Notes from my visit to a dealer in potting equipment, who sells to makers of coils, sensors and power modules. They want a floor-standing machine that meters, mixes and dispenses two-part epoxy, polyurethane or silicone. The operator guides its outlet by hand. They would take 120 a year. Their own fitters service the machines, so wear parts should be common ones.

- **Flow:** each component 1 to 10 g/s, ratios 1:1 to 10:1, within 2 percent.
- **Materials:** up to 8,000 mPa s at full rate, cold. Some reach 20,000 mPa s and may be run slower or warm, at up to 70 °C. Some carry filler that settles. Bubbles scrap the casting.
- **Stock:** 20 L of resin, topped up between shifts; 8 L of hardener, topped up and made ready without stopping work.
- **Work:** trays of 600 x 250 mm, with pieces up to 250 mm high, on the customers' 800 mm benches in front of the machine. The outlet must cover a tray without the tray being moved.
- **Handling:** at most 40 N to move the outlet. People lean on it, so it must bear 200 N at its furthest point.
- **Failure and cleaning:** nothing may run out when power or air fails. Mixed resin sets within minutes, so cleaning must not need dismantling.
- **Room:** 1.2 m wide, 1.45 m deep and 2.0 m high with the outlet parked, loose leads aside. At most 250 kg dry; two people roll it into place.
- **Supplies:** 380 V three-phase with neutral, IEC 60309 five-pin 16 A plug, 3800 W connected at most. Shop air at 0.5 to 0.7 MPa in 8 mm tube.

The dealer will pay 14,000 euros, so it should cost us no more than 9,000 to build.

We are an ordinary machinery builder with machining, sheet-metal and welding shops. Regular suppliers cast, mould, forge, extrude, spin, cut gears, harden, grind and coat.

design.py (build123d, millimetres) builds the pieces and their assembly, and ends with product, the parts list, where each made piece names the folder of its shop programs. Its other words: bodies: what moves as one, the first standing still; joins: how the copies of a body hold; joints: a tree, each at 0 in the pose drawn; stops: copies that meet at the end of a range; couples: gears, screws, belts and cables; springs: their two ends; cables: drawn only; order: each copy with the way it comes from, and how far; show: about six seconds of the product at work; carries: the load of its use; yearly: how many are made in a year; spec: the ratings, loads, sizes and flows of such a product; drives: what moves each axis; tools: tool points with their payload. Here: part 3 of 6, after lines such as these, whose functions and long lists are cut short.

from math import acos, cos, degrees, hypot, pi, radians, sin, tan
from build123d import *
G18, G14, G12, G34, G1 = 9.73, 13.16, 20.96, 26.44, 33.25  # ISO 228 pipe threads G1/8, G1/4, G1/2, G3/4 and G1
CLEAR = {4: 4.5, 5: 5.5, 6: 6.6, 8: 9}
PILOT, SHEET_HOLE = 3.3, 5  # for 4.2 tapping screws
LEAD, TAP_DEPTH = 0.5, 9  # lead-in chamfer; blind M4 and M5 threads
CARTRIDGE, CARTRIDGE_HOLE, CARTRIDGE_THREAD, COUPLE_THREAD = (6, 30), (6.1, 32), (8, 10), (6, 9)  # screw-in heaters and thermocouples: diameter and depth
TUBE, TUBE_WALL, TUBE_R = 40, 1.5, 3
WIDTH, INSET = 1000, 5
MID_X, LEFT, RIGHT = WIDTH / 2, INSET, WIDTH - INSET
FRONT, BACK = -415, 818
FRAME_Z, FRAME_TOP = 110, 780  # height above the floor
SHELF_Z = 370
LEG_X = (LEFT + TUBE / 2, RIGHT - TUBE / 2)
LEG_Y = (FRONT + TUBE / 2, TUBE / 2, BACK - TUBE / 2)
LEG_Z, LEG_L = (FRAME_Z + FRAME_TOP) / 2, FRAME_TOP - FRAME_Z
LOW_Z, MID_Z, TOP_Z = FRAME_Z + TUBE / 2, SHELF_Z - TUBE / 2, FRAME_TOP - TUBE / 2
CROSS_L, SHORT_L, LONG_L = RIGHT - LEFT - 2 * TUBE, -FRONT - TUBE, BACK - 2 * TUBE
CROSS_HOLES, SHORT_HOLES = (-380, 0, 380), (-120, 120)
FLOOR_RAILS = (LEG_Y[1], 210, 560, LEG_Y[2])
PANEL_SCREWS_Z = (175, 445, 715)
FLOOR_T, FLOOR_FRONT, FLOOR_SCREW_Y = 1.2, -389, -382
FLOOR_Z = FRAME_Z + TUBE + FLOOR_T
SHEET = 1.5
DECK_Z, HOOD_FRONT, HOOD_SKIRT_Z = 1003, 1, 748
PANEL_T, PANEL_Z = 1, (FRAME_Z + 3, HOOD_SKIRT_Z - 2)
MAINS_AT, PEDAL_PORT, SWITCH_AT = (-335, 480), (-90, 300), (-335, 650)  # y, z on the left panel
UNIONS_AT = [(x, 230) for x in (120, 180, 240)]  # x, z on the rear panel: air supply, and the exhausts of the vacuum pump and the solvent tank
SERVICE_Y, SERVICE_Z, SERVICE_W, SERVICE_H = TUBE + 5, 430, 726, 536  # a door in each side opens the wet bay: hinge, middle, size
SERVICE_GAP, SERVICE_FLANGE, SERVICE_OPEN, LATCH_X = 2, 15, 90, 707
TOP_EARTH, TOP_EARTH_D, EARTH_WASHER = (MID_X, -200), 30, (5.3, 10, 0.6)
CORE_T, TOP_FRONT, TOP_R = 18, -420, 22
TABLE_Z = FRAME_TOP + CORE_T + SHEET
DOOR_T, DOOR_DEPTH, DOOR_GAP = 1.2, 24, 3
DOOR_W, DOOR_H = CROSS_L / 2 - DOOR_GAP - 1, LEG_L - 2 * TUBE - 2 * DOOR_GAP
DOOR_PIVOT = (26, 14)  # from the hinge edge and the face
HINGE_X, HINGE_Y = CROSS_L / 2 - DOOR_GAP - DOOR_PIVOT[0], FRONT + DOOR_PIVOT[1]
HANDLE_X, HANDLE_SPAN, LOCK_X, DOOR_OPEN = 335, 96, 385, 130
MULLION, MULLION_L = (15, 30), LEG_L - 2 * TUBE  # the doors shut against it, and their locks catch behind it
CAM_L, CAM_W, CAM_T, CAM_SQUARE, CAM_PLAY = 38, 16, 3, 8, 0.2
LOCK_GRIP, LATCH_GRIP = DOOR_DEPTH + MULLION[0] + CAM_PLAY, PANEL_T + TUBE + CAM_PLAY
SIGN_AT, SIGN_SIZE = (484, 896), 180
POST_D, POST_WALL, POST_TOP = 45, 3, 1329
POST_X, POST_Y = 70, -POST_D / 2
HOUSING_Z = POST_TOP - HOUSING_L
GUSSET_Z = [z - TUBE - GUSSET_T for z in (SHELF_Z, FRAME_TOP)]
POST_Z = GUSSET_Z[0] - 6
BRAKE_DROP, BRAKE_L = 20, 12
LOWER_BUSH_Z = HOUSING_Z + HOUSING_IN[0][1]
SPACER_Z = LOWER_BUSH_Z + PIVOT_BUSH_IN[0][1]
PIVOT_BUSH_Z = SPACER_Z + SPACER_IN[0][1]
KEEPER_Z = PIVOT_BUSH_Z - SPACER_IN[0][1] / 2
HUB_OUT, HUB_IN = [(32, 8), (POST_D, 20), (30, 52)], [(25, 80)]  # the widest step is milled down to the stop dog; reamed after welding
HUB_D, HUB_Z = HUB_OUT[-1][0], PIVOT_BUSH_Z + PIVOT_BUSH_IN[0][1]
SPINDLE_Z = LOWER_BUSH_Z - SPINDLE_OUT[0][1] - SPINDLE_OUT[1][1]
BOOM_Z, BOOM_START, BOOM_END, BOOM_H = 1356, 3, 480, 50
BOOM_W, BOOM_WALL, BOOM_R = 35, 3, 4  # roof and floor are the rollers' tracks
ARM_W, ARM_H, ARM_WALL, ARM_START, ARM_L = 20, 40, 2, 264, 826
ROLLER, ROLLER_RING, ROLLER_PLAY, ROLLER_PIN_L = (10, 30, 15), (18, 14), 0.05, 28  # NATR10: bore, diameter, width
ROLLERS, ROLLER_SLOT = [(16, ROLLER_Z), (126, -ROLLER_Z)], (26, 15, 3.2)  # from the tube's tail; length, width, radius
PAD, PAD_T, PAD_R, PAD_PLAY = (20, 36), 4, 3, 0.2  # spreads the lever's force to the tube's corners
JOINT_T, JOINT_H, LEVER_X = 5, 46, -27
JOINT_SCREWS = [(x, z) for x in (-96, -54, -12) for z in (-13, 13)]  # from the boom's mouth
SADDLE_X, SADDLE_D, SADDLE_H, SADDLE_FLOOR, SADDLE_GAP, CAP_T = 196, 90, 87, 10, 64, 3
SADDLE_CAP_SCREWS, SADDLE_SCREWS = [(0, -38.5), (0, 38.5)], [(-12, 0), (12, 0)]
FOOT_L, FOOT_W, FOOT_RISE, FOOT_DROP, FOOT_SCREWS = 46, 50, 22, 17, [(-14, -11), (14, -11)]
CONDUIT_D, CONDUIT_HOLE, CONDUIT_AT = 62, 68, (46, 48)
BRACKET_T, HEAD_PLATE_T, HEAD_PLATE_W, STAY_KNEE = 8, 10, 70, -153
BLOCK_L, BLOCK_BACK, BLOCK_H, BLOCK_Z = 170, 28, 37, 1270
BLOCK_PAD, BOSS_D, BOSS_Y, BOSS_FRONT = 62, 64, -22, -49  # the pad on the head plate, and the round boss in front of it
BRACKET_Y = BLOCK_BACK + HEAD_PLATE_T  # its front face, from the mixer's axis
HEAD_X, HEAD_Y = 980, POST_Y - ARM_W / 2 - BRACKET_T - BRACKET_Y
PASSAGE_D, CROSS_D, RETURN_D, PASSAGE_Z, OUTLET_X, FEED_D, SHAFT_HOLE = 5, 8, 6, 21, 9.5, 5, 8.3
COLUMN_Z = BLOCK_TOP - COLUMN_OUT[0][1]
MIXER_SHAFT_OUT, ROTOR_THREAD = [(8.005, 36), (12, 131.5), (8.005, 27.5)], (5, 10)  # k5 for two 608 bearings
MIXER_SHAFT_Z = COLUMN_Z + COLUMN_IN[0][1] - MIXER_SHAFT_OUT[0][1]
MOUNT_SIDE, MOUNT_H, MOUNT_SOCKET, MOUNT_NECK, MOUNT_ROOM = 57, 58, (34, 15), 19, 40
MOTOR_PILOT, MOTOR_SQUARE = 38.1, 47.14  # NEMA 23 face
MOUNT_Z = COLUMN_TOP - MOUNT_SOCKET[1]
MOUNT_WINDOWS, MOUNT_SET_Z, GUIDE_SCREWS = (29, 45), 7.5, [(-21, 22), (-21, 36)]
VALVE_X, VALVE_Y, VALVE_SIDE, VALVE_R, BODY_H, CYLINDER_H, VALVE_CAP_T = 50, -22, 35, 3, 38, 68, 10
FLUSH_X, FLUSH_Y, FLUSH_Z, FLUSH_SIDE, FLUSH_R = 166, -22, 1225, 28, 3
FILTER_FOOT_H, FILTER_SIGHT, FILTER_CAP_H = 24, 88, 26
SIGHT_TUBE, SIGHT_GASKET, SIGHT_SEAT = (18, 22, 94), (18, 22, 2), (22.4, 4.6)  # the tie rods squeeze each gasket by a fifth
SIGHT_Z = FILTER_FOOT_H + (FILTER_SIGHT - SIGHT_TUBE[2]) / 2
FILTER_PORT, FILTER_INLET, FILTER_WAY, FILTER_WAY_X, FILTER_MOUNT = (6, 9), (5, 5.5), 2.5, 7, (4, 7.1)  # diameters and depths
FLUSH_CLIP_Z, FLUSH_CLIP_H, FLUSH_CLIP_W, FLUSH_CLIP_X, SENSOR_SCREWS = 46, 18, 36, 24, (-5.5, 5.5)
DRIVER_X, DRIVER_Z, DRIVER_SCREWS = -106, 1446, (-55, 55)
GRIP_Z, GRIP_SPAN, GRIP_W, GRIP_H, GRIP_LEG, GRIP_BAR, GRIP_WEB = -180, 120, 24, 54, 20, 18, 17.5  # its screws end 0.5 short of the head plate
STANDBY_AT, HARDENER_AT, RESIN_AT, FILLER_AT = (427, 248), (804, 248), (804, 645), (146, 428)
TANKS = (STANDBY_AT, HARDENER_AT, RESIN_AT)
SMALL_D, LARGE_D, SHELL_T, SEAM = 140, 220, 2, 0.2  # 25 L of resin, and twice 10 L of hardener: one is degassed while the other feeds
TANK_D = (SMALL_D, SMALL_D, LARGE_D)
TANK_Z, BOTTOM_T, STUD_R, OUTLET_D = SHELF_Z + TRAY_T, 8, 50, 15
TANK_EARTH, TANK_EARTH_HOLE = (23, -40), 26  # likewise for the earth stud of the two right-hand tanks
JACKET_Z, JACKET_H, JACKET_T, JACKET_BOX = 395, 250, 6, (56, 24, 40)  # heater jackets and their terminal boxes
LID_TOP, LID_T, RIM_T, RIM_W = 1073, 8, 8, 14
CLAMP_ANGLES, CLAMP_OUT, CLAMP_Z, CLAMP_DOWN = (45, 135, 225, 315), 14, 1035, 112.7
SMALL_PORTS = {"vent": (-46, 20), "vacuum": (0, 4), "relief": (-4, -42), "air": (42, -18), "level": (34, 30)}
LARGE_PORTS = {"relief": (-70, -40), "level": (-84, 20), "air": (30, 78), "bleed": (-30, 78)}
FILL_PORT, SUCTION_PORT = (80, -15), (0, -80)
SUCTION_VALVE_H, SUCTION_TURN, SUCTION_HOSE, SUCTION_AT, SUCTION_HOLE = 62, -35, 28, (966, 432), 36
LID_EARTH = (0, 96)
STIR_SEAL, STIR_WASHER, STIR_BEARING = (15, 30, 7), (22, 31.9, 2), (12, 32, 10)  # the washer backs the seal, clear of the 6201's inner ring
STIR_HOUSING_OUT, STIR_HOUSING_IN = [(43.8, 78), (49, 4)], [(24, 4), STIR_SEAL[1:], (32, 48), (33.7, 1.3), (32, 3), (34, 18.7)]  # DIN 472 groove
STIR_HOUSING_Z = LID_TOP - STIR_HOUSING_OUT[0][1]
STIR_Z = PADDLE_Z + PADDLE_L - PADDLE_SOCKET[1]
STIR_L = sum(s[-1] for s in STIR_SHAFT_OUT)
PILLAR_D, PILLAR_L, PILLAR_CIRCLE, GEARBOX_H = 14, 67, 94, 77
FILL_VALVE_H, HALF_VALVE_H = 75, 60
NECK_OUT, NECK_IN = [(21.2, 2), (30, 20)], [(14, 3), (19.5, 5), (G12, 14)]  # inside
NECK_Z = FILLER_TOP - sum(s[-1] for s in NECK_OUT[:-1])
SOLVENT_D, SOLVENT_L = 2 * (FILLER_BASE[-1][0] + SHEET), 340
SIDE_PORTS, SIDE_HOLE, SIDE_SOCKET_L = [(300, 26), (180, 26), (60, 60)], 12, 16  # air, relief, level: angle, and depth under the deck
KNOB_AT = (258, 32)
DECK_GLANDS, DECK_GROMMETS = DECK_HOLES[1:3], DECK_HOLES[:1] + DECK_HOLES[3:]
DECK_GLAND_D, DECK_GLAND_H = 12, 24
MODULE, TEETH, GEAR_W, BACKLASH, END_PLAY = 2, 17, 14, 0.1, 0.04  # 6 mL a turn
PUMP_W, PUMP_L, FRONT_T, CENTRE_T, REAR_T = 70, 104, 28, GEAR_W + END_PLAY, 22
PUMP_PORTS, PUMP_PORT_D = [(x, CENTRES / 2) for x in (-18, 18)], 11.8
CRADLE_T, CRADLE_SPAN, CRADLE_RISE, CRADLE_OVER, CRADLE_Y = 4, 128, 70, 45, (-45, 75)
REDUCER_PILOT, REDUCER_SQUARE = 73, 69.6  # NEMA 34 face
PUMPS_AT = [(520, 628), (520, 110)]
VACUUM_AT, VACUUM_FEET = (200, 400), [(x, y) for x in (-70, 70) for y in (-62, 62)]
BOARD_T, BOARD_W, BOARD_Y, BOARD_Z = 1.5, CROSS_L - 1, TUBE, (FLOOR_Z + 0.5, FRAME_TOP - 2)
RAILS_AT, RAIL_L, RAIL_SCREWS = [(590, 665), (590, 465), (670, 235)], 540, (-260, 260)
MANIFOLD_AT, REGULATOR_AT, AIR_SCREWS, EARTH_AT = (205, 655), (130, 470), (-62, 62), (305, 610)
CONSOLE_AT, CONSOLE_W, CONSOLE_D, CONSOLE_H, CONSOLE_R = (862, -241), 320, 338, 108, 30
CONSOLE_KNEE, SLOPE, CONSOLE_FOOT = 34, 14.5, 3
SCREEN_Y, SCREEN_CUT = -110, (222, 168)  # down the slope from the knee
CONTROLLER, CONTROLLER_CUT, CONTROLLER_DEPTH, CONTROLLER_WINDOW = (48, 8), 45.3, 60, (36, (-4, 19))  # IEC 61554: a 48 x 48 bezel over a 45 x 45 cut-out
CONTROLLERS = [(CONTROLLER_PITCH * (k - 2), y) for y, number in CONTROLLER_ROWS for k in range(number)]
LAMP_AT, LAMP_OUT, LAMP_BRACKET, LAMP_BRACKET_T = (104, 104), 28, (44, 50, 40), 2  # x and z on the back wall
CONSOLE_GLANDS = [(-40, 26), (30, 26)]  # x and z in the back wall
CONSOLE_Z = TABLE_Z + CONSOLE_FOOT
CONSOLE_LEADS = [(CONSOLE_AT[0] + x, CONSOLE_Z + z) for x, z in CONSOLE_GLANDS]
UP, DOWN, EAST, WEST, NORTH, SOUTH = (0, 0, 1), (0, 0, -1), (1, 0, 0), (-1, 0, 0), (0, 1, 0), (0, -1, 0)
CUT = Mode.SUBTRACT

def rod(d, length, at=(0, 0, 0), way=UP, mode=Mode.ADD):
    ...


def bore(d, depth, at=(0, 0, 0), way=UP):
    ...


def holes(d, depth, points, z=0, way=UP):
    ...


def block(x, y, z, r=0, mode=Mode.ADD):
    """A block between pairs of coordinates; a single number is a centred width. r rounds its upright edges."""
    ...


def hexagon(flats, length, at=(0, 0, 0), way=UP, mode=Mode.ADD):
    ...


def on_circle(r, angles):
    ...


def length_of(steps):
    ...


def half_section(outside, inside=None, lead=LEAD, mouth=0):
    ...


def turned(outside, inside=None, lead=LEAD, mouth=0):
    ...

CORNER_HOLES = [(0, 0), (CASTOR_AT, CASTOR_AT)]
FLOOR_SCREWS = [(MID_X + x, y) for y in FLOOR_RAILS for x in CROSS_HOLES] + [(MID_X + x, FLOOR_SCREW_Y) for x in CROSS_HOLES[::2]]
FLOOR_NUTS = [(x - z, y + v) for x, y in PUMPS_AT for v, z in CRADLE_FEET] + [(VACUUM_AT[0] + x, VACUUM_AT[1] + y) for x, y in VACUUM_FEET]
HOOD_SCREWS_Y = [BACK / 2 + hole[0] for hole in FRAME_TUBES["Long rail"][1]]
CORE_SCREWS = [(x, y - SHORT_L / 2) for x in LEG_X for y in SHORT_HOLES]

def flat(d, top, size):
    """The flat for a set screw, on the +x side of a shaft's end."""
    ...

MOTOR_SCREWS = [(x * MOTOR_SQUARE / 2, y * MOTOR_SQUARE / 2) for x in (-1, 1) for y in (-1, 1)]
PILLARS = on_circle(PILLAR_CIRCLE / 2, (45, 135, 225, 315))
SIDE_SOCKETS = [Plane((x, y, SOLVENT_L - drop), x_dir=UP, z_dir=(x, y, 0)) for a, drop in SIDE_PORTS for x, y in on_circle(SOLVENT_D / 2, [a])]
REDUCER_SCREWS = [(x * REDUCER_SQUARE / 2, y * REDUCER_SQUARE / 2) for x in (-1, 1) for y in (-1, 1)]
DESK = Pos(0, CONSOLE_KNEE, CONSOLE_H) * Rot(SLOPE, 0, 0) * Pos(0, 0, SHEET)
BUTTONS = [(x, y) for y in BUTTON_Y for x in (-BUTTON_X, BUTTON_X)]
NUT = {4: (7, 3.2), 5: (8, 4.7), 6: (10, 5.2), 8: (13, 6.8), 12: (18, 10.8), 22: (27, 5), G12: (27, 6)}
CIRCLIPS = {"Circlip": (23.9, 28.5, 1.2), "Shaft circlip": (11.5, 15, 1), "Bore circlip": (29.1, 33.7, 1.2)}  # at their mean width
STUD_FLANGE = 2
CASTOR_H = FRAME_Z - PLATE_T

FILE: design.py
def make_roller_core():
    washer = (ROLLER_RING[0] + 4, (ROLLER[2] - ROLLER_RING[1] - 0.1) / 2)
    return turned([washer, (ROLLER_RING[0] - 0.06, ROLLER_RING[1] + 0.1), washer], [(ROLLER[0], ROLLER[2])], 0)


def make_roller_ring():
    with BuildPart() as p:
        rod(ROLLER[1], ROLLER_RING[1], (0, 0, (ROLLER[2] - ROLLER_RING[1]) / 2))
        chamfer(p.edges().filter_by(GeomType.CIRCLE), LEAD)
        bore(ROLLER_RING[0], ROLLER[2])
    return p.part


LEVER_REACH = JOINT_T + (BOOM_W - ARM_W) / 2 - PAD_T


def make_lock_lever():
    with BuildPart() as p:
        rod(6, LEVER_REACH + 3, (0, 0, -LEVER_REACH))
        rod(13, 20, (0, 0, 3))
        with BuildSketch(Plane.XZ) as side:
            Polygon((0, 12), (64, 24), (64, 31), (0, 22), align=None)
            fillet(side.vertices().group_by(Axis.X)[-1], 2.5)
        extrude(amount=4.5, both=True)
        rod(8, 2, (0, 0, 23))
        hexagon(3, 2, (0, 0, 23), mode=CUT)
    return p.part


def elbow(thread, rise, reach, d, way_d, stub=8):
    with BuildPart() as p:
        rod(thread, stub, way=DOWN)
        hexagon(round(thread + 3), min(7, rise / 3))
        rod(d + 1, rise + d / 2 + 1)
        fillet(p.edges().sort_by(Axis.Z)[-1], 0.8)
        rod(d - 2, reach, (0, 0, rise), EAST)
        rod(d + 1, reach / 2.5, (reach, 0, rise), WEST)
        bore(way_d, stub + rise + way_d / 2, (0, 0, -stub))
        bore(way_d - 0.5, reach, (0, 0, rise), EAST)
    return p.part


LID_ELBOW, INLET_ELBOW, AIR_ELBOW, OUTLET_ELBOW = (56, 34), (30, 42), (10, 18), (22, 45)  # rise and reach


def make_lid_elbow():
    with BuildPart() as p:
        add(elbow(G14, *LID_ELBOW, 14, 8))
        hexagon(22, 26, (0, 0, 12))
        bore(8, 40)
    return p.part


def make_inlet_elbow():
    return elbow(G14, *INLET_ELBOW, 14, 8)


def make_air_elbow():
    return elbow(5, *AIR_ELBOW, 8, 2.5, 4)


def make_outlet_elbow():
    return elbow(G12, *OUTLET_ELBOW, 21, 14, 12)


def make_outlet_tee():  # both hardener tanks feed one pump
    rise, reach = OUTLET_ELBOW
    with BuildPart() as p:
        add(make_outlet_elbow())
        rod(18, reach, (0, 0, rise), WEST)
        bore(13, reach, (0, 0, rise), WEST)
    return p.part


NIPPLE_L = 32


def make_hose_nipple():
    with BuildPart() as p:
        rod(G14, 9, way=DOWN)
        hexagon(19, 8)
        rod(18, NIPPLE_L)
        bore(9, NIPPLE_L + 9, (0, 0, -9))
    return p.part


TEE_L, TEE_Z, TEE_BRANCH, SWITCH_H = 40, 20, 20, 52


def make_pump_tee():
    with BuildPart() as p:
        rod(G14, 9, way=DOWN)
        rod(18, TEE_L)
        rod(17, TEE_BRANCH, (0, 0, TEE_Z), EAST)
        bore(9, TEE_L + 9, (0, 0, -9))
        bore(6, TEE_BRANCH, (0, 0, TEE_Z), EAST)
        bore(G14, 11, (0, 0, TEE_L), DOWN)
        bore(G14, 11, (TEE_BRANCH, 0, TEE_Z), WEST)
    return p.part


def make_pressure_switch():
    with BuildPart() as p:
        rod(G14, 9, way=DOWN)
        hexagon(24, 24)
        rod(22, SWITCH_H)
    return p.part


BYPASS_L = 50


def make_bypass_valve():
    with BuildPart() as p:
        rod(G14, 9, way=DOWN)
        hexagon(19, BYPASS_L - 16)
        rod(15, BYPASS_L)
        bore(8, 20, (0, 0, -9))
        bore(8, 24, (0, 0, BYPASS_L), DOWN)
    return p.part


def make_vacuum_valve():
    with BuildPart() as p:
        rod(G14, 9, way=DOWN)
        hexagon(17, SWITCH_H)
        rod(28, 30, (0, 0, 10))
        bore(G14, 11, (0, 0, SWITCH_H), DOWN)
    return p.part


HANDLE_T = 4


def valve_stem(flats, height):
    with BuildSketch(Plane((0, -flats * 0.85, height / 2), x_dir=EAST, z_dir=SOUTH)) as square:
        Rectangle(flats / 5, flats / 5)
    return square.sketch


def ball_valve(thread, height, stub):
    """Male below, female above, stem toward -y."""
    flats = round(thread * 1.25)
    with BuildPart() as p:
        rod(thread, stub, way=DOWN)
        hexagon(flats, height)
        rod(flats * 1.2, height / 2, (0, 0, height / 4))
        rod(flats / 2.2, flats * 0.85, (0, 0, height / 2), SOUTH)
        extrude(valve_stem(flats, height), HANDLE_T)
        hexagon(flats / 2.5, 3, (0, -flats * 0.85 - HANDLE_T, height / 2), SOUTH)
        bore(thread * 0.65, height + stub, (0, 0, -stub))
        bore(thread, round(thread * 0.75), (0, 0, height), DOWN)
    return p.part


def valve_handle(thread, height, length, turn=0):
    flats = round(thread * 1.25)
    with BuildPart() as p:
        with BuildSketch(Plane((0, -flats * 0.85, height / 2), x_dir=Vector(EAST).rotate(Axis.Y, -turn), z_dir=SOUTH)):
            with Locations((length / 2, 0)):
                SlotCenterToCenter(length, 7 + thread / 3)
        extrude(amount=HANDLE_T)
        extrude(valve_stem(flats, height), HANDLE_T, mode=CUT)
    return p.part


MINI_VALVE_H = 40


def make_lid_valve():
    return ball_valve(G14, MINI_VALVE_H, 8)


def make_vent_handle():
    return valve_handle(G14, MINI_VALVE_H, 48, 90)


def make_air_handle():
    return valve_handle(G14, MINI_VALVE_H, 24)


FITTING_H = 9


def make_air_fitting():
    with BuildPart() as p:
        rod(G14, 8, way=DOWN)
        hexagon(14, 5)
        rod(11, FITTING_H)
        bore(4, FITTING_H + 8, (0, 0, -8))
    return p.part


def make_ball_valve():
    return ball_valve(G12, HALF_VALVE_H, 12)


def make_ball_valve_handle():
    return valve_handle(G12, HALF_VALVE_H, 70)


def make_fill_valve():
    return ball_valve(G1, FILL_VALVE_H, 10)


def make_fill_handle():
    return valve_handle(G1, FILL_VALVE_H, 62)


def make_suction_valve():
    return ball_valve(G34, SUCTION_VALVE_H, 8)


def make_suction_handle():
    return valve_handle(G34, SUCTION_VALVE_H, 94)


SUCTION_ELBOW, SUCTION_BEND, TAIL, HOSE_CLAMPS = (28, 58), 18, (22, 17), (28, 44)  # rise and reach; bend radius; the hose tail's diameter less 2, and its bore


def make_suction_elbow():
    rise, reach = SUCTION_ELBOW
    with BuildPart() as p:
        with BuildLine(Plane.XZ) as path:
            FilletPolyline((0, 0), (0, rise), (reach, rise), radius=SUCTION_BEND)
        with BuildSketch():
            Circle(TAIL[0] / 2 + 1)
            Circle(TAIL[1] / 2, mode=CUT)
        sweep(path=path.line)
        rod(G34, 14, way=DOWN)
        hexagon(30, 6)
        bore(TAIL[1], 20, (0, 0, -14))
    return p.part


def make_hose_clamp():  # its band is drawn with the hose's wall under it
    with BuildPart() as p:
        rod(SUCTION_HOSE + 2, 9)
        rod(8, 20, (SUCTION_HOSE / 2 + 3, -10, 4.5), NORTH)
        hexagon(7, 5, (SUCTION_HOSE / 2 + 3, -10, 4.5), SOUTH)
        bore(TAIL[0] + 2, 9)
    return p.part


TAIL_L = 44


def make_hose_tail():
    with BuildPart() as p:
        rod(G14, 9, way=DOWN)
        hexagon(24, 8)
        rod(TAIL[0] + 2, TAIL_L)
        bore(9, TAIL_L + 9, (0, 0, -9))
    return p.part


def make_bleed_valve():
    with BuildPart() as p:
        revolve(half_section([(12, 16), (5, 4), (15, 6)]), Axis.Z)
        hexagon(17, 8)
        rod(G14, 8, way=DOWN)
    return p.part


def make_heater_jacket(d):  # wrapped round the shell and hooked shut by three straps
    r, (width, depth, height) = d / 2 + JACKET_T, JACKET_BOX
    with BuildPart() as p:
        rod(2 * r, JACKET_H)
        for z in range(3):
            block(24, (0, d), (z * JACKET_H / 3, (z + 1) * JACKET_H / 3 - 25), mode=CUT)
        block(width, (-r - depth, 0), ((JACKET_H - height) / 2, (JACKET_H + height) / 2), 4)
        bore(d, JACKET_H)
    return p.part


STEM_H, CUFF_D, CUFF_L = 16, 30, 40


def make_cartridge_heater():
    with BuildPart() as p:
        rod(*CARTRIDGE, way=DOWN)
        rod(CARTRIDGE_THREAD[0], CARTRIDGE_THREAD[1] - 2, way=DOWN)
        hexagon(10, 5)
        rod(8, STEM_H)
    return p.part


def make_thermocouple():
    with BuildPart() as p:
        rod(COUPLE_THREAD[0], COUPLE_THREAD[1] - 2, way=DOWN)
        hexagon(10, 5)
        rod(4.5, STEM_H)
    return p.part


def make_tank_thermocouple():
    with BuildPart() as p:
        rod(5, 24, way=DOWN)
        rod(G14, BOTTOM_T, way=DOWN)
        hexagon(17, 10)
        rod(8, STEM_H)
    return p.part


def make_hose_cuff():  # the end of a heated hose, where its leads come out
    with BuildPart() as p:
        rod(G14, 9, way=DOWN)
        hexagon(19, 10)
        rod(CUFF_D, CUFF_L - 10, (0, 0, 10))
        bore(8, CUFF_L + 9, (0, 0, -9))
    return p.part


STRAINER_L, SOCKET_L = 66, 26


def make_strainer():
    with BuildPart() as p:
        rod(G12, 12, way=DOWN)
        hexagon(26, STRAINER_L)
        rod(22, 46, (0, 0, 20), (1, 0, 1))
        bore(14, STRAINER_L + 12, (0, 0, -12))
        bore(G12, 14, (0, 0, STRAINER_L), DOWN)
    return p.part


def make_weld_socket():
    return turned([(28, SOCKET_L)], [(OUTLET_D, SOCKET_L - 14), (G12, 14)], 0)


def make_side_socket():
    with BuildPart() as p:
        rod(19, SIDE_SOCKET_L)
        rod(SIDE_HOLE - 0.2, 2, way=DOWN)
        bore(G14, 11, (0, 0, SIDE_SOCKET_L), DOWN)
        bore(9, 2 * SIDE_SOCKET_L, (0, 0, SIDE_SOCKET_L), DOWN)
    return p.part


def make_relief_valve():
    with BuildPart() as p:
        rod(G14, 8, way=DOWN)
        hexagon(16, 7)
        rod(15, 24)
        rod(7, 32)
    return p.part


PROBE_H = 34


def make_level_probe():
    with BuildPart() as p:
        rod(G14, 8, way=DOWN)
        rod(8, 610, way=DOWN)
        hexagon(16, 8)
        rod(12, PROBE_H)
    return p.part


CHECK_OUT, CHECK_UP, CHECK_TIP = 16, 74, 32


def make_check_valve():
    with BuildPart() as p:
        rod(G18, 7, way=DOWN)
        hexagon(14, CHECK_OUT - 8)
        block(16, 16, (CHECK_OUT - 8, CHECK_OUT + 8), 2)
        rod(10, CHECK_UP + 7, (0, 0, CHECK_OUT), EAST)
        hexagon(16, 12, (CHECK_UP - 31, 0, CHECK_OUT), EAST)
        hexagon(16, 9, (CHECK_UP - 16, 0, CHECK_OUT), EAST)
        rod(11, CHECK_TIP - CHECK_OUT + 6, (CHECK_UP, 0, CHECK_TIP), DOWN)
    return p.part


def make_port_plug():  # DIN 908
    with BuildPart() as p:
        revolve(half_section([(14, 3)]), Axis.Z)
        rod(G18, 7, way=DOWN)
        hexagon(5, 5, (0, 0, 3), DOWN, CUT)
    return p.part


SENSOR_OUT, SENSOR_UP, SENSOR_PLUG_H = 28, 57, 50
SENSOR_STEPS = [(14, 26), (18, 4), (23, 13), (19, 35)]


def make_sensor_elbow():
    with BuildPart() as p:
        rod(G18, 7, way=DOWN)
        hexagon(14, SENSOR_OUT - 8)
        block(16, 16, (SENSOR_OUT - 8, SENSOR_OUT + 8), 2)
        rod(12, SENSOR_UP, (0, 0, SENSOR_OUT), EAST)
        hexagon(17, 22, (SENSOR_UP, 0, SENSOR_OUT), WEST)
        bore(G18, 9, (SENSOR_UP, 0, SENSOR_OUT), WEST)
    return p.part


def make_pressure_sensor():
    with BuildPart() as p:
        revolve(half_section(SENSOR_STEPS), Axis.Z)
        hexagon(17, 6)
        hexagon(21, 16, (0, 0, 10))
        rod(G18, 7, way=DOWN)
    return p.part


def make_sensor_plug():  # EN 175301-803 plug with its gland
    with BuildPart() as p:
        block(21, 21, (0, 27), 4)
        chamfer(p.edges().group_by(Axis.Z)[-1], 1.5)
        hexagon(14, 8, (0, 0, 30))
        rod(11, SENSOR_PLUG_H)
    return p.part


FLUSH_STEPS, FLUSH_ELBOW = [(7, 16), (17, 42), (17, 12, 4), (12, 12)], (10, 18)


def make_flush_valve():
    with BuildPart() as p:
        revolve(half_section(FLUSH_STEPS), Axis.Z)
        hexagon(10, 6)
        rod(FILTER_PORT[0], 7, way=DOWN)
        bore(2.5, length_of(FLUSH_STEPS) + 7, (0, 0, -7))
        bore(5, 6, (0, 0, length_of(FLUSH_STEPS)), DOWN)
    return p.part


def make_flush_elbow():
    return elbow(5, *FLUSH_ELBOW, 9, 2.5, 4)


def make_filter_element():
    length = SIGHT_TUBE[2] - 4
    with BuildPart() as p:
        revolve(half_section([(7, 5), (11, length - 5)]), Axis.Z)
        hexagon(8, 5)
        rod(FILTER_PORT[0], 7, way=DOWN)
        bore(3, length + 4, (0, 0, -7))
    return p.part


LIQUID_SENSOR = (10, 20, -10, 62)  # thickness, width, and its ends from the clip's underside


def make_liquid_sensor():
    t, width, low, high = LIQUID_SENSOR
    with BuildPart() as p:
        block((FLUSH_CLIP_X, FLUSH_CLIP_X + t), width, (low, high), 2)
        block((SIGHT_SEAT[0] / 2, FLUSH_CLIP_X), 14, (FLUSH_CLIP_H + 4, FLUSH_CLIP_H + 28))
        for y in SENSOR_SCREWS:
            bore(CLEAR[4], t, (FLUSH_CLIP_X, y, FLUSH_CLIP_H / 2), EAST)
    return p.part


DRIVER_W, DRIVER_H, DRIVER_T = 84, 150, 25


def make_mixer_driver():
    with BuildPart() as p:
        block(DRIVER_W, DRIVER_H, (0, DRIVER_T))
        with BuildSketch(Plane.XY.offset(DRIVER_T)):
            with GridLocations(6, 1, 13, 1):
                Rectangle(3.5, DRIVER_H)
        extrude(amount=-6, mode=CUT)
        holes(4, 9, [(0, z) for z in DRIVER_SCREWS])
    return p.part


def make_driver_terminals():
    with BuildPart() as p:
        block((-DRIVER_W / 2 - 2, -DRIVER_W / 2), (-45, 52), (5, 19))
        for y in (-42, -33, -24, 8, 15, 22, 29, 36, 43):
            block((-DRIVER_W / 2 - 16, -DRIVER_W / 2), (y, y + 6.4), (6, 18))
    return p.part


MIXER_MOTOR_H = 65


def make_mixer_motor():
    with BuildPart() as p:
        block(MOUNT_SIDE - 0.6, MOUNT_SIDE - 0.6, (0, 5), 4)
        rod(55, MIXER_MOTOR_H)
        rod(MOTOR_PILOT, 1.6, way=DOWN)
        holes(5, 5, MOTOR_SCREWS)
        bore(8.06, 52, (0, 0, -2))
    return p.part


def make_motor_shaft(d, length, flat_depth):
    with BuildPart() as p:
        rod(d, length + 49.9, (0, 0, -length))
        flat(d, -4, (flat_depth, length))
    return p.part


def make_coupling(d, length, bores, screw, end):
    with BuildPart() as p:
        revolve(half_section([(d, length / 2 - 2), (d - 2, 4), (d, length / 2 - 2)], [(b, length / 2) for b in bores]), Axis.Z)
        for z in (end, length - end):
            bore(screw, d, (0, 0, z), EAST)
    return p.part


def make_mixer_rotor():  # six stages of four blades, pitched in turn up and down
    with BuildPart() as p:
        rod(8, 160, way=DOWN)
        chamfer(p.edges().sort_by(Axis.Z)[0], 2.5)
        rod(5, 8)
        with Locations(*[Pos(0, 0, -26 - 24 * k) * Rot(0, 0, 45 * k + a) * Pos(5.4, 0, 0) * Rot(15 * (-1) ** k, 0, 0) for k in range(6) for a in range(0, 360, 90)]):
            Box(5.4, 1.6, 14)
    return p.part


def make_rubber_foot():
    with BuildPart() as p:
        Cone(8.4, 10, CONSOLE_FOOT, align=(Align.CENTER, Align.CENTER, Align.MAX))
    return p.part


def make_stirrer_motor():
    with BuildPart() as p:
        block(80, 80, (0, GEARBOX_H), 6)
        rod(79, 190)
        fillet(p.edges().sort_by(Axis.Z)[-1], 5)
        holes(CLEAR[5], GEARBOX_H, PILLARS)
        bore(12.06, 50)
    return p.part


PUMP_MOTOR_L = 190


def make_pump_motor():
    with BuildPart() as p:
        rod(REDUCER_PILOT, 3, way=DOWN)
        block(86, 86, (0, 14), 8)
        rod(82, 70)
        block(86, 86, (70, 168), 8)
        block(60, 60, (168, PUMP_MOTOR_L), 8)
        holes(6, 12, REDUCER_SCREWS)
        bore(16.06, 53, (0, 0, -3))
    return p.part


TRAP_TOP, TRAP_PORTS, EXHAUST_PORT = 190, on_circle(20, (0, 120, 240)), (-75, 50, 130)


def make_vacuum_pump():
    with BuildPart() as p:
        block(170, 144, (0, 5), 8)
        block(120, 60, (5, 30))
        rod(96, 210, (-105, 0, 62), EAST)
        for x in (-75, 75):
            block((x - 28, x + 28), 70, (62, 150), 8)
        rod(14, 20, EXHAUST_PORT, SOUTH)
        rod(70, 110, (0, 0, TRAP_TOP), DOWN)  # resin trap
        holes(G14, 11, TRAP_PORTS, TRAP_TOP, DOWN)
        holes(CLEAR[6], 5, VACUUM_FEET)
    return p.part


def make_din_rail():  # EN 60715 top-hat rail 35 x 7.5
    with BuildPart() as p:
        block(RAIL_L, 27, (0, 7.5))
        block(RAIL_L, 35, (6.5, 7.5))
        block(RAIL_L, 25, (1, 8), mode=CUT)
        holes(SHEET_HOLE, 1, [(x, 0) for x in RAIL_SCREWS])
    return p.part


# Rail, places along it, width, height and depth of the control gear
CONTROL_GEAR = {
    "Terminal block": (0, [365], 50, 60, 48),
    "Breaker": (0, [428], 72, 82, 75),
    "Contactor": (0, [490], 45, 78, 90),
    "Safety relay": (0, [530], 23, 98, 112),
    "Control supply": (0, [570], 40, 124, 112),
    "PLC": (0, [685], 150, 90, 82),
    "Relay block": (0, [808], 62, 78, 64),
    "Drive supply": (1, [390], 86, 124, 128),
    "End clamp": (1, [342, 438], 10, 46, 35),
    "Pump driver": (1, [520, 610], 56, 140, 104),
    "Speed controller": (1, [760], 45, 84, 96),
    "Heater contactor": (2, [540], 45, 78, 90),
    "Heater relay": (2, [600 + 30 * k for k in range(len(CONTROLLERS))], 18, 76, 100),
    "Neutral block": (2, [890], 56, 60, 70),
    "Earth block": (2, [486], 56, 60, 70),
}


def make_control_gear(name):
    w, h, depth = CONTROL_GEAR[name][2:]
    with BuildPart() as p:
        block(w, h, (2, depth - 14))
        block(w, h - 34, (2, depth))
        block(w, 27.4, (0, 7.5), mode=CUT)
        block(w, 35, (6.5, 7.5), mode=CUT)
        with BuildSketch(Plane.XY.offset(depth - 14)):
            with GridLocations(10, h - 16, int(w / 10), 2):
                Circle(2.5)
        extrude(amount=-4, mode=CUT)
    return p.part


MANIFOLD_PORTS = [32 - 16 * k for k in range(5)]


def make_valve_manifold():
    with BuildPart() as p:
        block(140, 50, (0, 3), 3)
        block(104, 70, (0, 26))
        for x in MANIFOLD_PORTS:
            block((x - 7, x + 7), (-30, 55), (26, 56), 1)
        holes(SHEET_HOLE, 3, [(x, 0) for x in AIR_SCREWS])
    return p.part


def make_air_regulator():
    with BuildPart() as p:
        block(140, 30, (0, 3), 3)
        block(100, 42, (0, 54), 3)
        for x in (-25, 25):
            rod(36, 90, (x, 0, 30), SOUTH)
            rod(28, 55, (x, 0, 30), NORTH)
            rod(38, 18, (x, 0, 54))
        holes(SHEET_HOLE, 3, [(x, 0) for x in AIR_SCREWS])
    return p.part


def operator(steps, through=None):
    """A device for a 22 mm panel hole."""
    with BuildPart() as p:
        revolve(half_section(steps, lead=0), Axis.Z)
        rod(22, 12, way=DOWN)
        if through:
            bore(through, 60, (0, 0, -12))
    return p.part


def make_stop_button():
    return operator([(29, 6), (18, 10), (38, 40, 2), (40, 6), (40, 30, 4)])


def make_start_button():
    return operator([(29, 5), (24, 6), (24, 20, 1.5)])


def make_key_switch():
    with BuildPart() as p:
        add(operator([(28, 4), (28, 20, 7)]))
        block(2.5, 16, (11, 32), 1)
    return p.part


def make_main_switch():
    with BuildPart() as p:
        add(operator([(48, 5), (36, 10)]))
        block(40, 9, (15, 28), 3)
    return p.part


def make_speed_dial():
    return operator([(42, 1.5), (6, 12)])


def make_speed_knob():
    return turned([(12, 4), (17, 15, 14)], [(6, 12), (0, 6)], 0)


GLAND_H = 22


def make_cable_gland():
    return operator([(28, 5), (24, 13), (24, 17, GLAND_H - 18)], 14)


def make_deck_gland():
    with BuildPart() as p:
        revolve(half_section([(DECK_GLAND_D, 10), (13.5, 10), (13.5, 9, DECK_GLAND_H - 20)], lead=0), Axis.Z)
        hexagon(14, 4)
        hexagon(14, 8, (0, 0, 10))
        rod(DECK_GLAND_D, 7, way=DOWN)
        bore(6.5, DECK_GLAND_H + 7, (0, 0, -7))
    return p.part


def make_air_inlet():
    return operator([(28, 5), (16, GLAND_H - 5)], 8)


LAMP_BASE_H, LAMP_LENS_H = 54, 52


def make_lamp_base():
    return operator([(49, LAMP_BASE_H)])


def make_lamp_lens():
    with BuildPart() as p:
        rod(48, LAMP_LENS_H)
        holes(2.4, LAMP_LENS_H, on_circle(24.4, range(5, 360, 15)))
    return p.part


def make_lamp_cap():
    return turned([(49, 8), (49, 44, 2)], lead=0)


CONTACT_L = 42


def make_contact_block():
    with BuildPart() as p:
        block(29, 36, (0, CONTACT_L), 3)
        bore(22, 12)
    return p.part


def make_switch_block():
    with BuildPart() as p:
        block(48, 48, (0, CONTACT_L), 4)
        bore(22, 12)
    return p.part


def make_temperature_controller():
    side, height = CONTROLLER
    with BuildPart() as p:
        block(side, side, (0, height), 2)
        chamfer(p.edges().group_by(Axis.Z)[-1], 1)
        block(*CONTROLLER_WINDOW, (height - 1.5, height), mode=CUT)
        with BuildSketch(Plane.XY.offset(height)), Locations((0, -14)), GridLocations(10, 1, 4, 1):
            RectangleRounded(7, 6, 1)  # keys
        extrude(amount=0.6)
        block(CONTROLLER_CUT - 0.5, CONTROLLER_CUT - 0.5, (-CONTROLLER_DEPTH, 0), 1)
    return p.part


def make_controller_display():
    with BuildPart() as p:
        block(*CONTROLLER_WINDOW, (CONTROLLER[1] - 1.5, CONTROLLER[1] - 0.5))
    return p.part


def make_controller_clip():  # a ratchet collar, pushed up against the sheet
    with BuildPart() as p:
        block(CONTROLLER[0], CONTROLLER[0] + 5, (0, 12), 2)
        block(CONTROLLER_CUT - 0.5, CONTROLLER_CUT - 0.5, (0, 12), mode=CUT)
    return p.part


SCREEN_DEPTH, GLASS = 32, (220, 126)
CLIPS_AT = [(s * (SCREEN_CUT[0] - 0.6) / 2, y) for s in (-1, 1) for y in (-70, 70)]


def make_panel_clip():
    with BuildPart() as p:
        block((-3, 8), 12, (-16, -13))
        block((0, 8), 12, (-16, -SHEET))
    return p.part

def make_touch_panel():
    with BuildPart() as p:
        block(236, 182, (0, 4), 3)
        block(SCREEN_CUT[0] - 0.6, SCREEN_CUT[1] - 0.6, (-SCREEN_DEPTH, 0), 2)
        block(*GLASS, (3, 4), mode=CUT)
        for x, y in CLIPS_AT:
            block((x - 3, x + 3), (y - 6, y + 6), (-16, -13), mode=CUT)
    return p.part


def make_touch_glass():
    with BuildPart() as p:
        block(*GLASS, (3, 3.8))
    return p.part


PLUG_L, PLUG_TAPER, PLUG_FLAT = 84, 7, 18


def make_plug_body():
    with BuildPart() as p:
        revolve(half_section([(30, 40, 6), (40, 44, 20), (45, 55, 42), (58, PLUG_L - 68)], lead=0), Axis.Z)
        for k in range(4):  # grip ribs
            rod(49.5 + 2 * k, 3, (0, 0, 36 + 8 * k))
        bore(16, 4)
        rod(8, 33, (0, 0, 32), NORTH)
        with Locations(Rot(0, PLUG_TAPER, 0) * Pos(PLUG_FLAT, 0, 0)):
            Box(PLUG_L, PLUG_L, 3 * PLUG_L, align=(Align.MIN, Align.CENTER, Align.CENTER), mode=CUT)
    return p.part


def make_plug_shroud():  # IEC 60309, 16 A, 3P+N+E
    with BuildPart() as p:
        revolve(half_section([(56.5, 6), (56, 26)]), Axis.Z)
        bore(50, 26, (0, 0, 6))
        for x, y in on_circle(13.2, range(0, 360, 72)):
            rod(5, 29, (x, y, 0))
    return p.part


PEDAL_L, PEDAL_W, PEDAL_T, PEDAL_TILT, PEDAL_PIN, PEDAL_PIN_Z = 68, 56, 1.5, 14, 3, 16


def make_pedal():
    """The base, from the hinge: two cheeks for the treadle's pin, and the switch with its sprung plunger."""
    width, plunger = PEDAL_W - 2 * PEDAL_T - 1, 30
    with BuildPart() as p:
        block((-4, PEDAL_L - 14), width, (0, PEDAL_T), 3)
        block(7, width, (0, PEDAL_PIN_Z + 2))
        block(7, width - 2 * PEDAL_T, (PEDAL_T, PEDAL_L), mode=CUT)
        rod(PEDAL_PIN, PEDAL_W, (0, -PEDAL_W / 2, PEDAL_PIN_Z), NORTH)
        block((10, 38), 16, (0, 12), 1)
        rod(6, PEDAL_PIN_Z + 3 + (plunger - 3) * tan(radians(PEDAL_TILT)), (plunger, 0, 0))
    return p.part


def make_treadle():
    with BuildPart() as p:
        block((-6, PEDAL_L - 6), PEDAL_W, (3, 3 + PEDAL_T), 3)
        with BuildSketch(Plane.XZ):
            Polygon((-3, 3), (-3, -3), (4, -3), (PEDAL_L / 2, 3), align=None)
        extrude(amount=PEDAL_W / 2, both=True)
        block(2 * PEDAL_L, PEDAL_W - 2 * PEDAL_T, (-3, 3), mode=CUT)
        bore(PEDAL_PIN, PEDAL_W, (0, -PEDAL_W / 2, 0), NORTH)
    return p.part


# ================================================================ places
def on(at, way=UP, x=None):
    return Location(Plane(at, x_dir=x or (UP if way[0] else EAST), z_dir=way))


def spread(frame, points, z=0, way=UP):
    return [frame * on((x, y, z), way) for x, y in points]


def within(frames, *places):
    return [frame * place for frame in frames for place in places]


def lift(z, turn=0):
    return Pos(0, 0, z) * Rot(0, 0, turn)


ORIGIN = Location()
SIDES = ((LEG_X[0], WEST), (LEG_X[1], EAST))
FLANKS = ((LEFT, -1), (RIGHT, 1))
CORNERS = [Pos(LEG_X[i], LEG_Y[j], CASTOR_H) * Rot(0, 0, a) for i, j, a in ((0, 0, 0), (1, 0, 90), (1, 2, 180), (0, 2, 270))]
DOORS = [Pos(MID_X - HINGE_X, HINGE_Y, LEG_Z), Pos(MID_X + HINGE_X, HINGE_Y, LEG_Z) * Rot(0, 180, 0)]
BOTH_ENDS = (ORIGIN, Rot(0, 180, 0))
SERVICE_DOORS = [on((x + s * PANEL_T, SERVICE_Y, SERVICE_Z), (s, 0, 0), NORTH) for x, s in FLANKS]
LOCKS, LATCHES = within(DOORS, on((LOCK_X, -DOOR_PIVOT[1], 0), SOUTH)), within(SERVICE_DOORS, Pos(LATCH_X, 0, 0))
CAMS = within(LOCKS, lift(-LOCK_GRIP)) + within(LATCHES, lift(-LATCH_GRIP))
BOARD_FACE = on((0, BOARD_Y, 0), SOUTH)
AIR_GEAR = [on((x, BOARD_Y + BOARD_T, z), NORTH, WEST) for x, z in (MANIFOLD_AT, REGULATOR_AT)]
PIVOT, BOOM, HEAD = Pos(POST_X, POST_Y, 0), Pos(POST_X, POST_Y, BOOM_Z), Pos(HEAD_X, HEAD_Y, 0)
MOUTH = [BOOM * on((BOOM_END, 0, 0), way) for way in (SOUTH, NORTH)]
ROLLER_AXES = [BOOM * on((ARM_START + x, 0, z), NORTH) for x, z in ROLLERS]
FOOT = BOOM * Pos(SADDLE_X, 0, BOOM_H / 2)
BRACKET = HEAD * on((0, BRACKET_Y + BRACKET_T, BOOM_Z), SOUTH)
VALVES = [HEAD * Pos(x, VALVE_Y, 0) for x in (VALVE_X, -VALVE_X)]
WINGS = [VALVES[0], VALVES[1] * Rot(0, 0, 180)]
HALVES = [HEAD, HEAD * Rot(0, 0, 180)]
FLUSHERS = [HEAD * Pos(x, FLUSH_Y, FLUSH_Z) * Rot(0, 0, a) for x, a in ((-FLUSH_X, 0), (FLUSH_X, 180))]
FLUSH_CLIP = FLUSHERS[1] * lift(FLUSH_CLIP_Z, 180)
SIGHT_SQUEEZE = SIGHT_GASKET[2] - (SIGHT_Z - FILTER_FOOT_H + SIGHT_SEAT[1])
SENSOR = HEAD * Pos(OUTLET_X, BOSS_FRONT - SENSOR_OUT, BLOCK_Z + PASSAGE_Z + SENSOR_UP)
DRIVER = BRACKET * Pos(DRIVER_X, DRIVER_Z - BOOM_Z, BRACKET_T)
GRIP = HEAD * on((0, BRACKET_Y + BRACKET_T, BOOM_Z + GRIP_Z), NORTH, UP)
VESSELS = [Pos(*at, 0) for at in TANKS]
PORTS = (SMALL_PORTS, SMALL_PORTS, LARGE_PORTS)
STIRRER, FILLER = VESSELS[2], Pos(*FILLER_AT, 0)
FILL = STIRRER * Pos(*FILL_PORT, LID_TOP)
SUCTION_TOP = STIRRER * Pos(*SUCTION_PORT, LID_TOP) * lift(SUCTION_VALVE_H, SUCTION_TURN)
TRAP_TAIL = Pos(*VACUUM_AT, FLOOR_Z) * Pos(*TRAP_PORTS[0], TRAP_TOP + SWITCH_H)
CLAMPS = [tank * Rot(0, 0, a) * Pos(d / 2 + CLAMP_OUT, 0, CLAMP_Z) for tank, d in zip(VESSELS, TANK_D) for a in CLAMP_ANGLES]
LOOSE_CLAMP = 2
BOLTS = [clamp * Rot(0, CLAMP_DOWN * (k == LOOSE_CLAMP), 0) for k, clamp in enumerate(CLAMPS)]
OUTLETS = within(VESSELS, on((0, 0, TANK_Z), DOWN))
SOLVENT = FILLER * lift(DECK_Z - SOLVENT_L)
SOLVENT_ENDS = [FILLER, FILLER * lift(2 * DECK_Z - SOLVENT_L) * Rot(180, 0, 0)]
SOLVENT_PORTS = [SOLVENT * Location(socket) for socket in SIDE_SOCKETS]
FILLER_VALVE_Z = NECK_Z + length_of(NECK_OUT)
SHUT_OFFS = within(OUTLETS, lift(SOCKET_L)) + within(SOLVENT_ENDS[1:], lift(FILLER_VALVE_Z))
DRAINS = [valve * lift(HALF_VALVE_H + STRAINER_L, a) for valve, a in zip(SHUT_OFFS, (-40, 100, 180, 100))]
PUMP_Z = FLOOR_Z + CRADLE_RISE
PUMPS = [on((x, y, PUMP_Z), WEST) for x, y in PUMPS_AT]
PORT_FACE, GEAR_Z = -FRONT_T - CENTRE_T - REAR_T, -FRONT_T - CENTRE_T + END_PLAY / 2
SUCTION, DELIVERY = (on((*at, PORT_FACE), DOWN) for at in PUMP_PORTS)
TEES, BRANCH = [DELIVERY, DELIVERY * lift(TEE_L, -90), SUCTION * lift(0, -90)], on((TEE_BRANCH, 0, TEE_Z), EAST)
CONSOLE = Pos(*CONSOLE_AT, CONSOLE_Z)
KEYS = spread(CONSOLE * DESK, BUTTONS)
LAMP_FOOT = CONSOLE * Pos(LAMP_AT[0], CONSOLE_D / 2, LAMP_AT[1])
LAMP = LAMP_FOOT * Pos(0, LAMP_OUT, 0)
INSTRUMENTS = spread(CONSOLE, CONTROLLERS, CONSOLE_H + SHEET)
KNOB = Pos(*KNOB_AT, DECK_Z)
MAIN_SWITCH = on((LEFT - PANEL_T, *SWITCH_AT), WEST)
UNIONS = [on((x, BACK + PANEL_T, z), NORTH) for x, z in UNIONS_AT]
GLANDS = [on((LEFT - PANEL_T, *at), WEST) for at in (MAINS_AT, PEDAL_PORT)] + [CONSOLE * on((x, CONSOLE_D / 2, z), NORTH) for x, z in CONSOLE_GLANDS]
# An earth stud on the frame, on each tank and on each metal cover
BONDS = {
    "Right panel-1": on((RIGHT, -110, 660), WEST),
    "Left panel-1": on((LEFT, -200, 630), EAST),
    "Rear panel-1": on((MID_X, BACK, 690), SOUTH),
    "Hood-1": on((300, HOOD_FRONT + SHEET, 850), NORTH),
    "Worktop-1": on((*TOP_EARTH, TABLE_Z - SHEET), DOWN),
    "Console wall-1": CONSOLE * on((-100, CONSOLE_D / 2 - SHEET, 26), SOUTH),
    "Small collar-1": VESSELS[0] * on((-SMALL_D / 2, 0, 1046), WEST),
    "Large lid-1": STIRRER * on((*LID_EARTH, LID_TOP)),
    "Solvent shell-1": SOLVENT * on((0, -SOLVENT_D / 2, SOLVENT_L / 2), SOUTH),
    "Cross rail-5": on((EARTH_AT[0], 0, MID_Z), SOUTH),
    **{f"Door-{k + 1}": door * on((40, DOOR_T - DOOR_PIVOT[1], 0), NORTH) for k, door in enumerate(DOORS)},
    **{floor: tank * on((*TANK_EARTH, TANK_Z), DOWN) for floor, tank in zip(("Small bottom-2", "Large bottom-1"), VESSELS[1:])},
}
EARTHS = [*within(BONDS.values(), lift(STUD_FLANGE)), *spread(BOARD_FACE, [EARTH_AT])]
PLUG = Pos(626, -104, TABLE_Z + PLUG_FLAT) * Rot(0, 0, 41) * Rot(0, 90 - PLUG_TAPER, 0)
PEDAL = Pos(250, -40, TABLE_Z)
MIXER_COUPLING, PUMP_COUPLING, STIR_COUPLING = (20, 30, (8, 8), 4, 7), (40, 60, (12, 16), 6, 15), (36, 44, (12, 12), 6, 10)
MIXER_COUPLING_Z, PUMP_COUPLING_Z, STIR_COUPLING_Z = MOUNT_Z + MOUNT_WINDOWS[0] - MIXER_COUPLING[4], 52, STIR_Z + STIR_L - 20
MIXER_BEARING_Z = (COLUMN_Z, MIXER_SHAFT_Z + length_of(MIXER_SHAFT_OUT[:2]))
STIR_SEAL_Z = STIR_HOUSING_Z + STIR_HOUSING_IN[0][1]
STIR_TOP_Z = STIR_HOUSING_Z + length_of(STIR_HOUSING_IN[:3])
STIR_BEARING_Z = (STIR_SEAL_Z + STIR_SEAL[2] + STIR_WASHER[2], STIR_TOP_Z - STIR_BEARING[2])


def under(t):
    return on((0, 0, -t), DOWN)


def ports(kind, turns=(0, 0, 0)):
    return [tank * Pos(*lid[kind], LID_TOP) * Rot(0, 0, a) for tank, lid, a in zip(VESSELS, PORTS, turns) if kind in lid]


def grub_screws(coupling, flats, length):
    return [on((r + length, 0, z), EAST) for r, z in zip(flats, (coupling[4], coupling[1] - coupling[4]))]


PLACES = {
    "Leg": [on((x, y, LEG_Z), way) for y in LEG_Y[:2] for x, way in SIDES],
    "Rear leg": [on((x, LEG_Y[2], LEG_Z), way, up) for (x, way), up in zip(SIDES, (UP, DOWN))],
    "Cross rail": [Pos(MID_X, y, LOW_Z) for y in FLOOR_RAILS] + [on((MID_X, LEG_Y[1], z), NORTH) for z in (MID_Z, TOP_Z)] + [on((MID_X, LEG_Y[2], TOP_Z), NORTH)],
    "Door rail": [Pos(MID_X, LEG_Y[0], LOW_Z), on((MID_X, LEG_Y[0], TOP_Z), DOWN, WEST)],
    "Mullion": [on((MID_X, FRONT + DOOR_DEPTH + MULLION[0] / 2, LEG_Z), WEST)],
    "Short rail": [on((x, -SHORT_L / 2, z), UP, NORTH) for x in LEG_X for z in (LOW_Z, TOP_Z)],
    "Long rail": [on((x, BACK / 2, z), way, NORTH) for x, out in SIDES for z, way in ((LOW_Z, DOWN), (MID_Z, UP), (TOP_Z, out))],
    "Corner plate": CORNERS,
    "Castor": within(CORNERS, Pos(*CORNER_HOLES[1], 0) * Rot(0, 0, 45)),
    "Levelling foot": within(CORNERS, lift(-CASTOR_H)),
    "Foot nut": within(CORNERS, under(0)),
    "Floor": [lift(FLOOR_Z - FLOOR_T)],
    "Clinch nut": spread(ORIGIN, FLOOR_NUTS, FLOOR_Z - FLOOR_T, DOWN),
    "Floor screw": spread(ORIGIN, FLOOR_SCREWS, FLOOR_Z),
    "Tank tray": [Pos(0, y, SHELF_Z) for _, y in TANKS[1:]],
    "Tray screw": spread(ORIGIN, [(x, y) for x in LEG_X for y in HOOD_SCREWS_Y], TANK_Z),
    "Hood": [lift(DECK_Z)],
    "Hood end": [on((x, 0, DECK_Z), EAST, NORTH) for x in (LEFT - SHEET, RIGHT)],
    "Hood screw": [on((x + s * SHEET, y, TOP_Z), (s, 0, 0)) for x, s in FLANKS for y in HOOD_SCREWS_Y] + [on((MID_X + x, BACK + SHEET, TOP_Z), NORTH) for x in CROSS_HOLES],
    "Grommet": spread(ORIGIN, DECK_GROMMETS, DECK_Z - SHEET - 1.5) + [on((x, HOOD_FRONT + SHEET + 1.5, z), SOUTH) for x, z in CONSOLE_LEADS],
    "Conduit grommet": spread(ORIGIN, [CONDUIT_AT], DECK_Z - SHEET - 1.5),
    "Hose grommet": spread(ORIGIN, [SUCTION_AT], DECK_Z - SHEET - 1.5),
    "Deck gland": spread(ORIGIN, DECK_GLANDS, DECK_Z),
    "Deck nut": spread(ORIGIN, DECK_GLANDS, DECK_Z - SHEET, DOWN),
    "Warning sign": [on((SIGN_AT[0], HOOD_FRONT, SIGN_AT[1]), SOUTH)],
    "Left panel": [on((LEFT - PANEL_T, 0, 0), EAST, NORTH)],
    "Right panel": [on((RIGHT, 0, 0), EAST, NORTH)],
    "Rear panel": [on((0, BACK + PANEL_T, 0), SOUTH)],
    "Panel screw": [on((x + s * PANEL_T, y, z), (s, 0, 0)) for x, s in FLANKS for y in LEG_Y for z in PANEL_SCREWS_Z] + [on((x, BACK + PANEL_T, z), NORTH) for x in LEG_X for z in PANEL_SCREWS_Z],
    "Door": DOORS,
    "Door nut": within(within(DOORS, *BOTH_ENDS), lift(DOOR_T - DOOR_H / 2)),
    "Door pivot": within(within(DOORS, *BOTH_ENDS), lift(DOOR_T - DOOR_H / 2 + NUT[8][1])),
    "Door bush": within(within(DOORS, *BOTH_ENDS), lift(-DOOR_H / 2 - DOOR_GAP - 6)),
    "Door handle": within(DOORS, on((HANDLE_X, -DOOR_PIVOT[1], 0), SOUTH, UP)),
    "Handle screw": within(DOORS, *[on((HANDLE_X, DOOR_T - DOOR_PIVOT[1], s * HANDLE_SPAN / 2), NORTH) for s in (-1, 1)]),
    "Lock housing": LOCKS,
    "Latch housing": LATCHES,
    "Lock nut": within(LOCKS, under(DOOR_T)) + within(LATCHES, under(PANEL_T)),
    "Lock cam": CAMS,
    "Cam screw": within(CAMS, under(CAM_T)),
    "Service door": SERVICE_DOORS,
    "Hinge leaf": SERVICE_DOORS,
    "Worktop": [lift(TABLE_Z)],
    "Worktop seal": [lift(TABLE_Z)],
    "Worktop corner": [Pos(x, TOP_FRONT + TOP_R, FRAME_TOP) * Rot(0, 0, a) for x, a in ((TOP_R, 180), (WIDTH - TOP_R, 270))],
    "Worktop core": [lift(FRAME_TOP)],
    "Worktop screw": spread(ORIGIN, CORE_SCREWS, FRAME_TOP - TUBE_WALL, DOWN),
    # post and boom
    "Post": [PIVOT * lift(POST_Z)],
    "Post gusset": [PIVOT * lift(z) for z in GUSSET_Z],
    "Pivot housing": [PIVOT * lift(HOUSING_Z)],
    "Pivot spacer": [PIVOT * lift(SPACER_Z)],
    "Pivot bush": [PIVOT * lift(z) for z in (PIVOT_BUSH_Z, LOWER_BUSH_Z)],
    "Spindle": [PIVOT * lift(SPINDLE_Z)],
    "Circlip": [PIVOT * lift(LOWER_BUSH_Z - CIRCLIPS["Circlip"][2])],
    "Boom hub": [PIVOT * lift(HUB_Z)],
    "Hub pin": [BOOM * on((-HUB_D / 2, 0, 0), EAST)],
    "Keeper screw": [PIVOT * on((0, POST_D / 2, KEEPER_Z), NORTH)],
    "Brake screw": [PIVOT * on((0, -HUB_OUT[0][0] / 2 - BRAKE_L, POST_TOP - BRAKE_DROP), SOUTH)],
    "Brake nut": [PIVOT * on((0, -POST_D / 2, POST_TOP - BRAKE_DROP), SOUTH)],
    "Boom": [BOOM],
    "Inner boom": [BOOM * Pos(ARM_START, 0, 0)],
    "Tail slider": [BOOM * on((ARM_START, 0, 0), EAST)],
    "Slider pin": within(ROLLER_AXES[:1], lift(-ROLLER_PIN_L / 2)),
    "Roller pin": within(ROLLER_AXES[1:], lift(-ARM_W / 2)),
    "Roller core": within(ROLLER_AXES, lift(-ROLLER[2] / 2)),
    "Tube plug": [BOOM * on((ARM_START + ARM_L, 0, 0), EAST)],
    "Liner": within(MOUTH, under(BOOM_WALL - BOOM_W / 2)),
    "Clamp pad": [MOUTH[0] * Pos(LEVER_X, 0, ARM_W / 2)],
    "Joint plate": within(MOUTH, lift(BOOM_W / 2)),
    "Joint screw": within(MOUTH, *spread(ORIGIN, JOINT_SCREWS, BOOM_W / 2 + JOINT_T)),
    "Lock lever": [MOUTH[0] * Pos(LEVER_X, 0, BOOM_W / 2 + JOINT_T) * Rot(0, 0, -90)],
    "Saddle foot": [FOOT],
    "Foot screw": [FOOT * on((x, s * (BOOM_W / 2 + 8), z), (0, s, 0)) for s in (-1, 1) for x, z in FOOT_SCREWS],
    "Saddle": [FOOT * lift(FOOT_RISE)],
    "Saddle screw": spread(FOOT, SADDLE_SCREWS, FOOT_RISE + SADDLE_FLOOR),
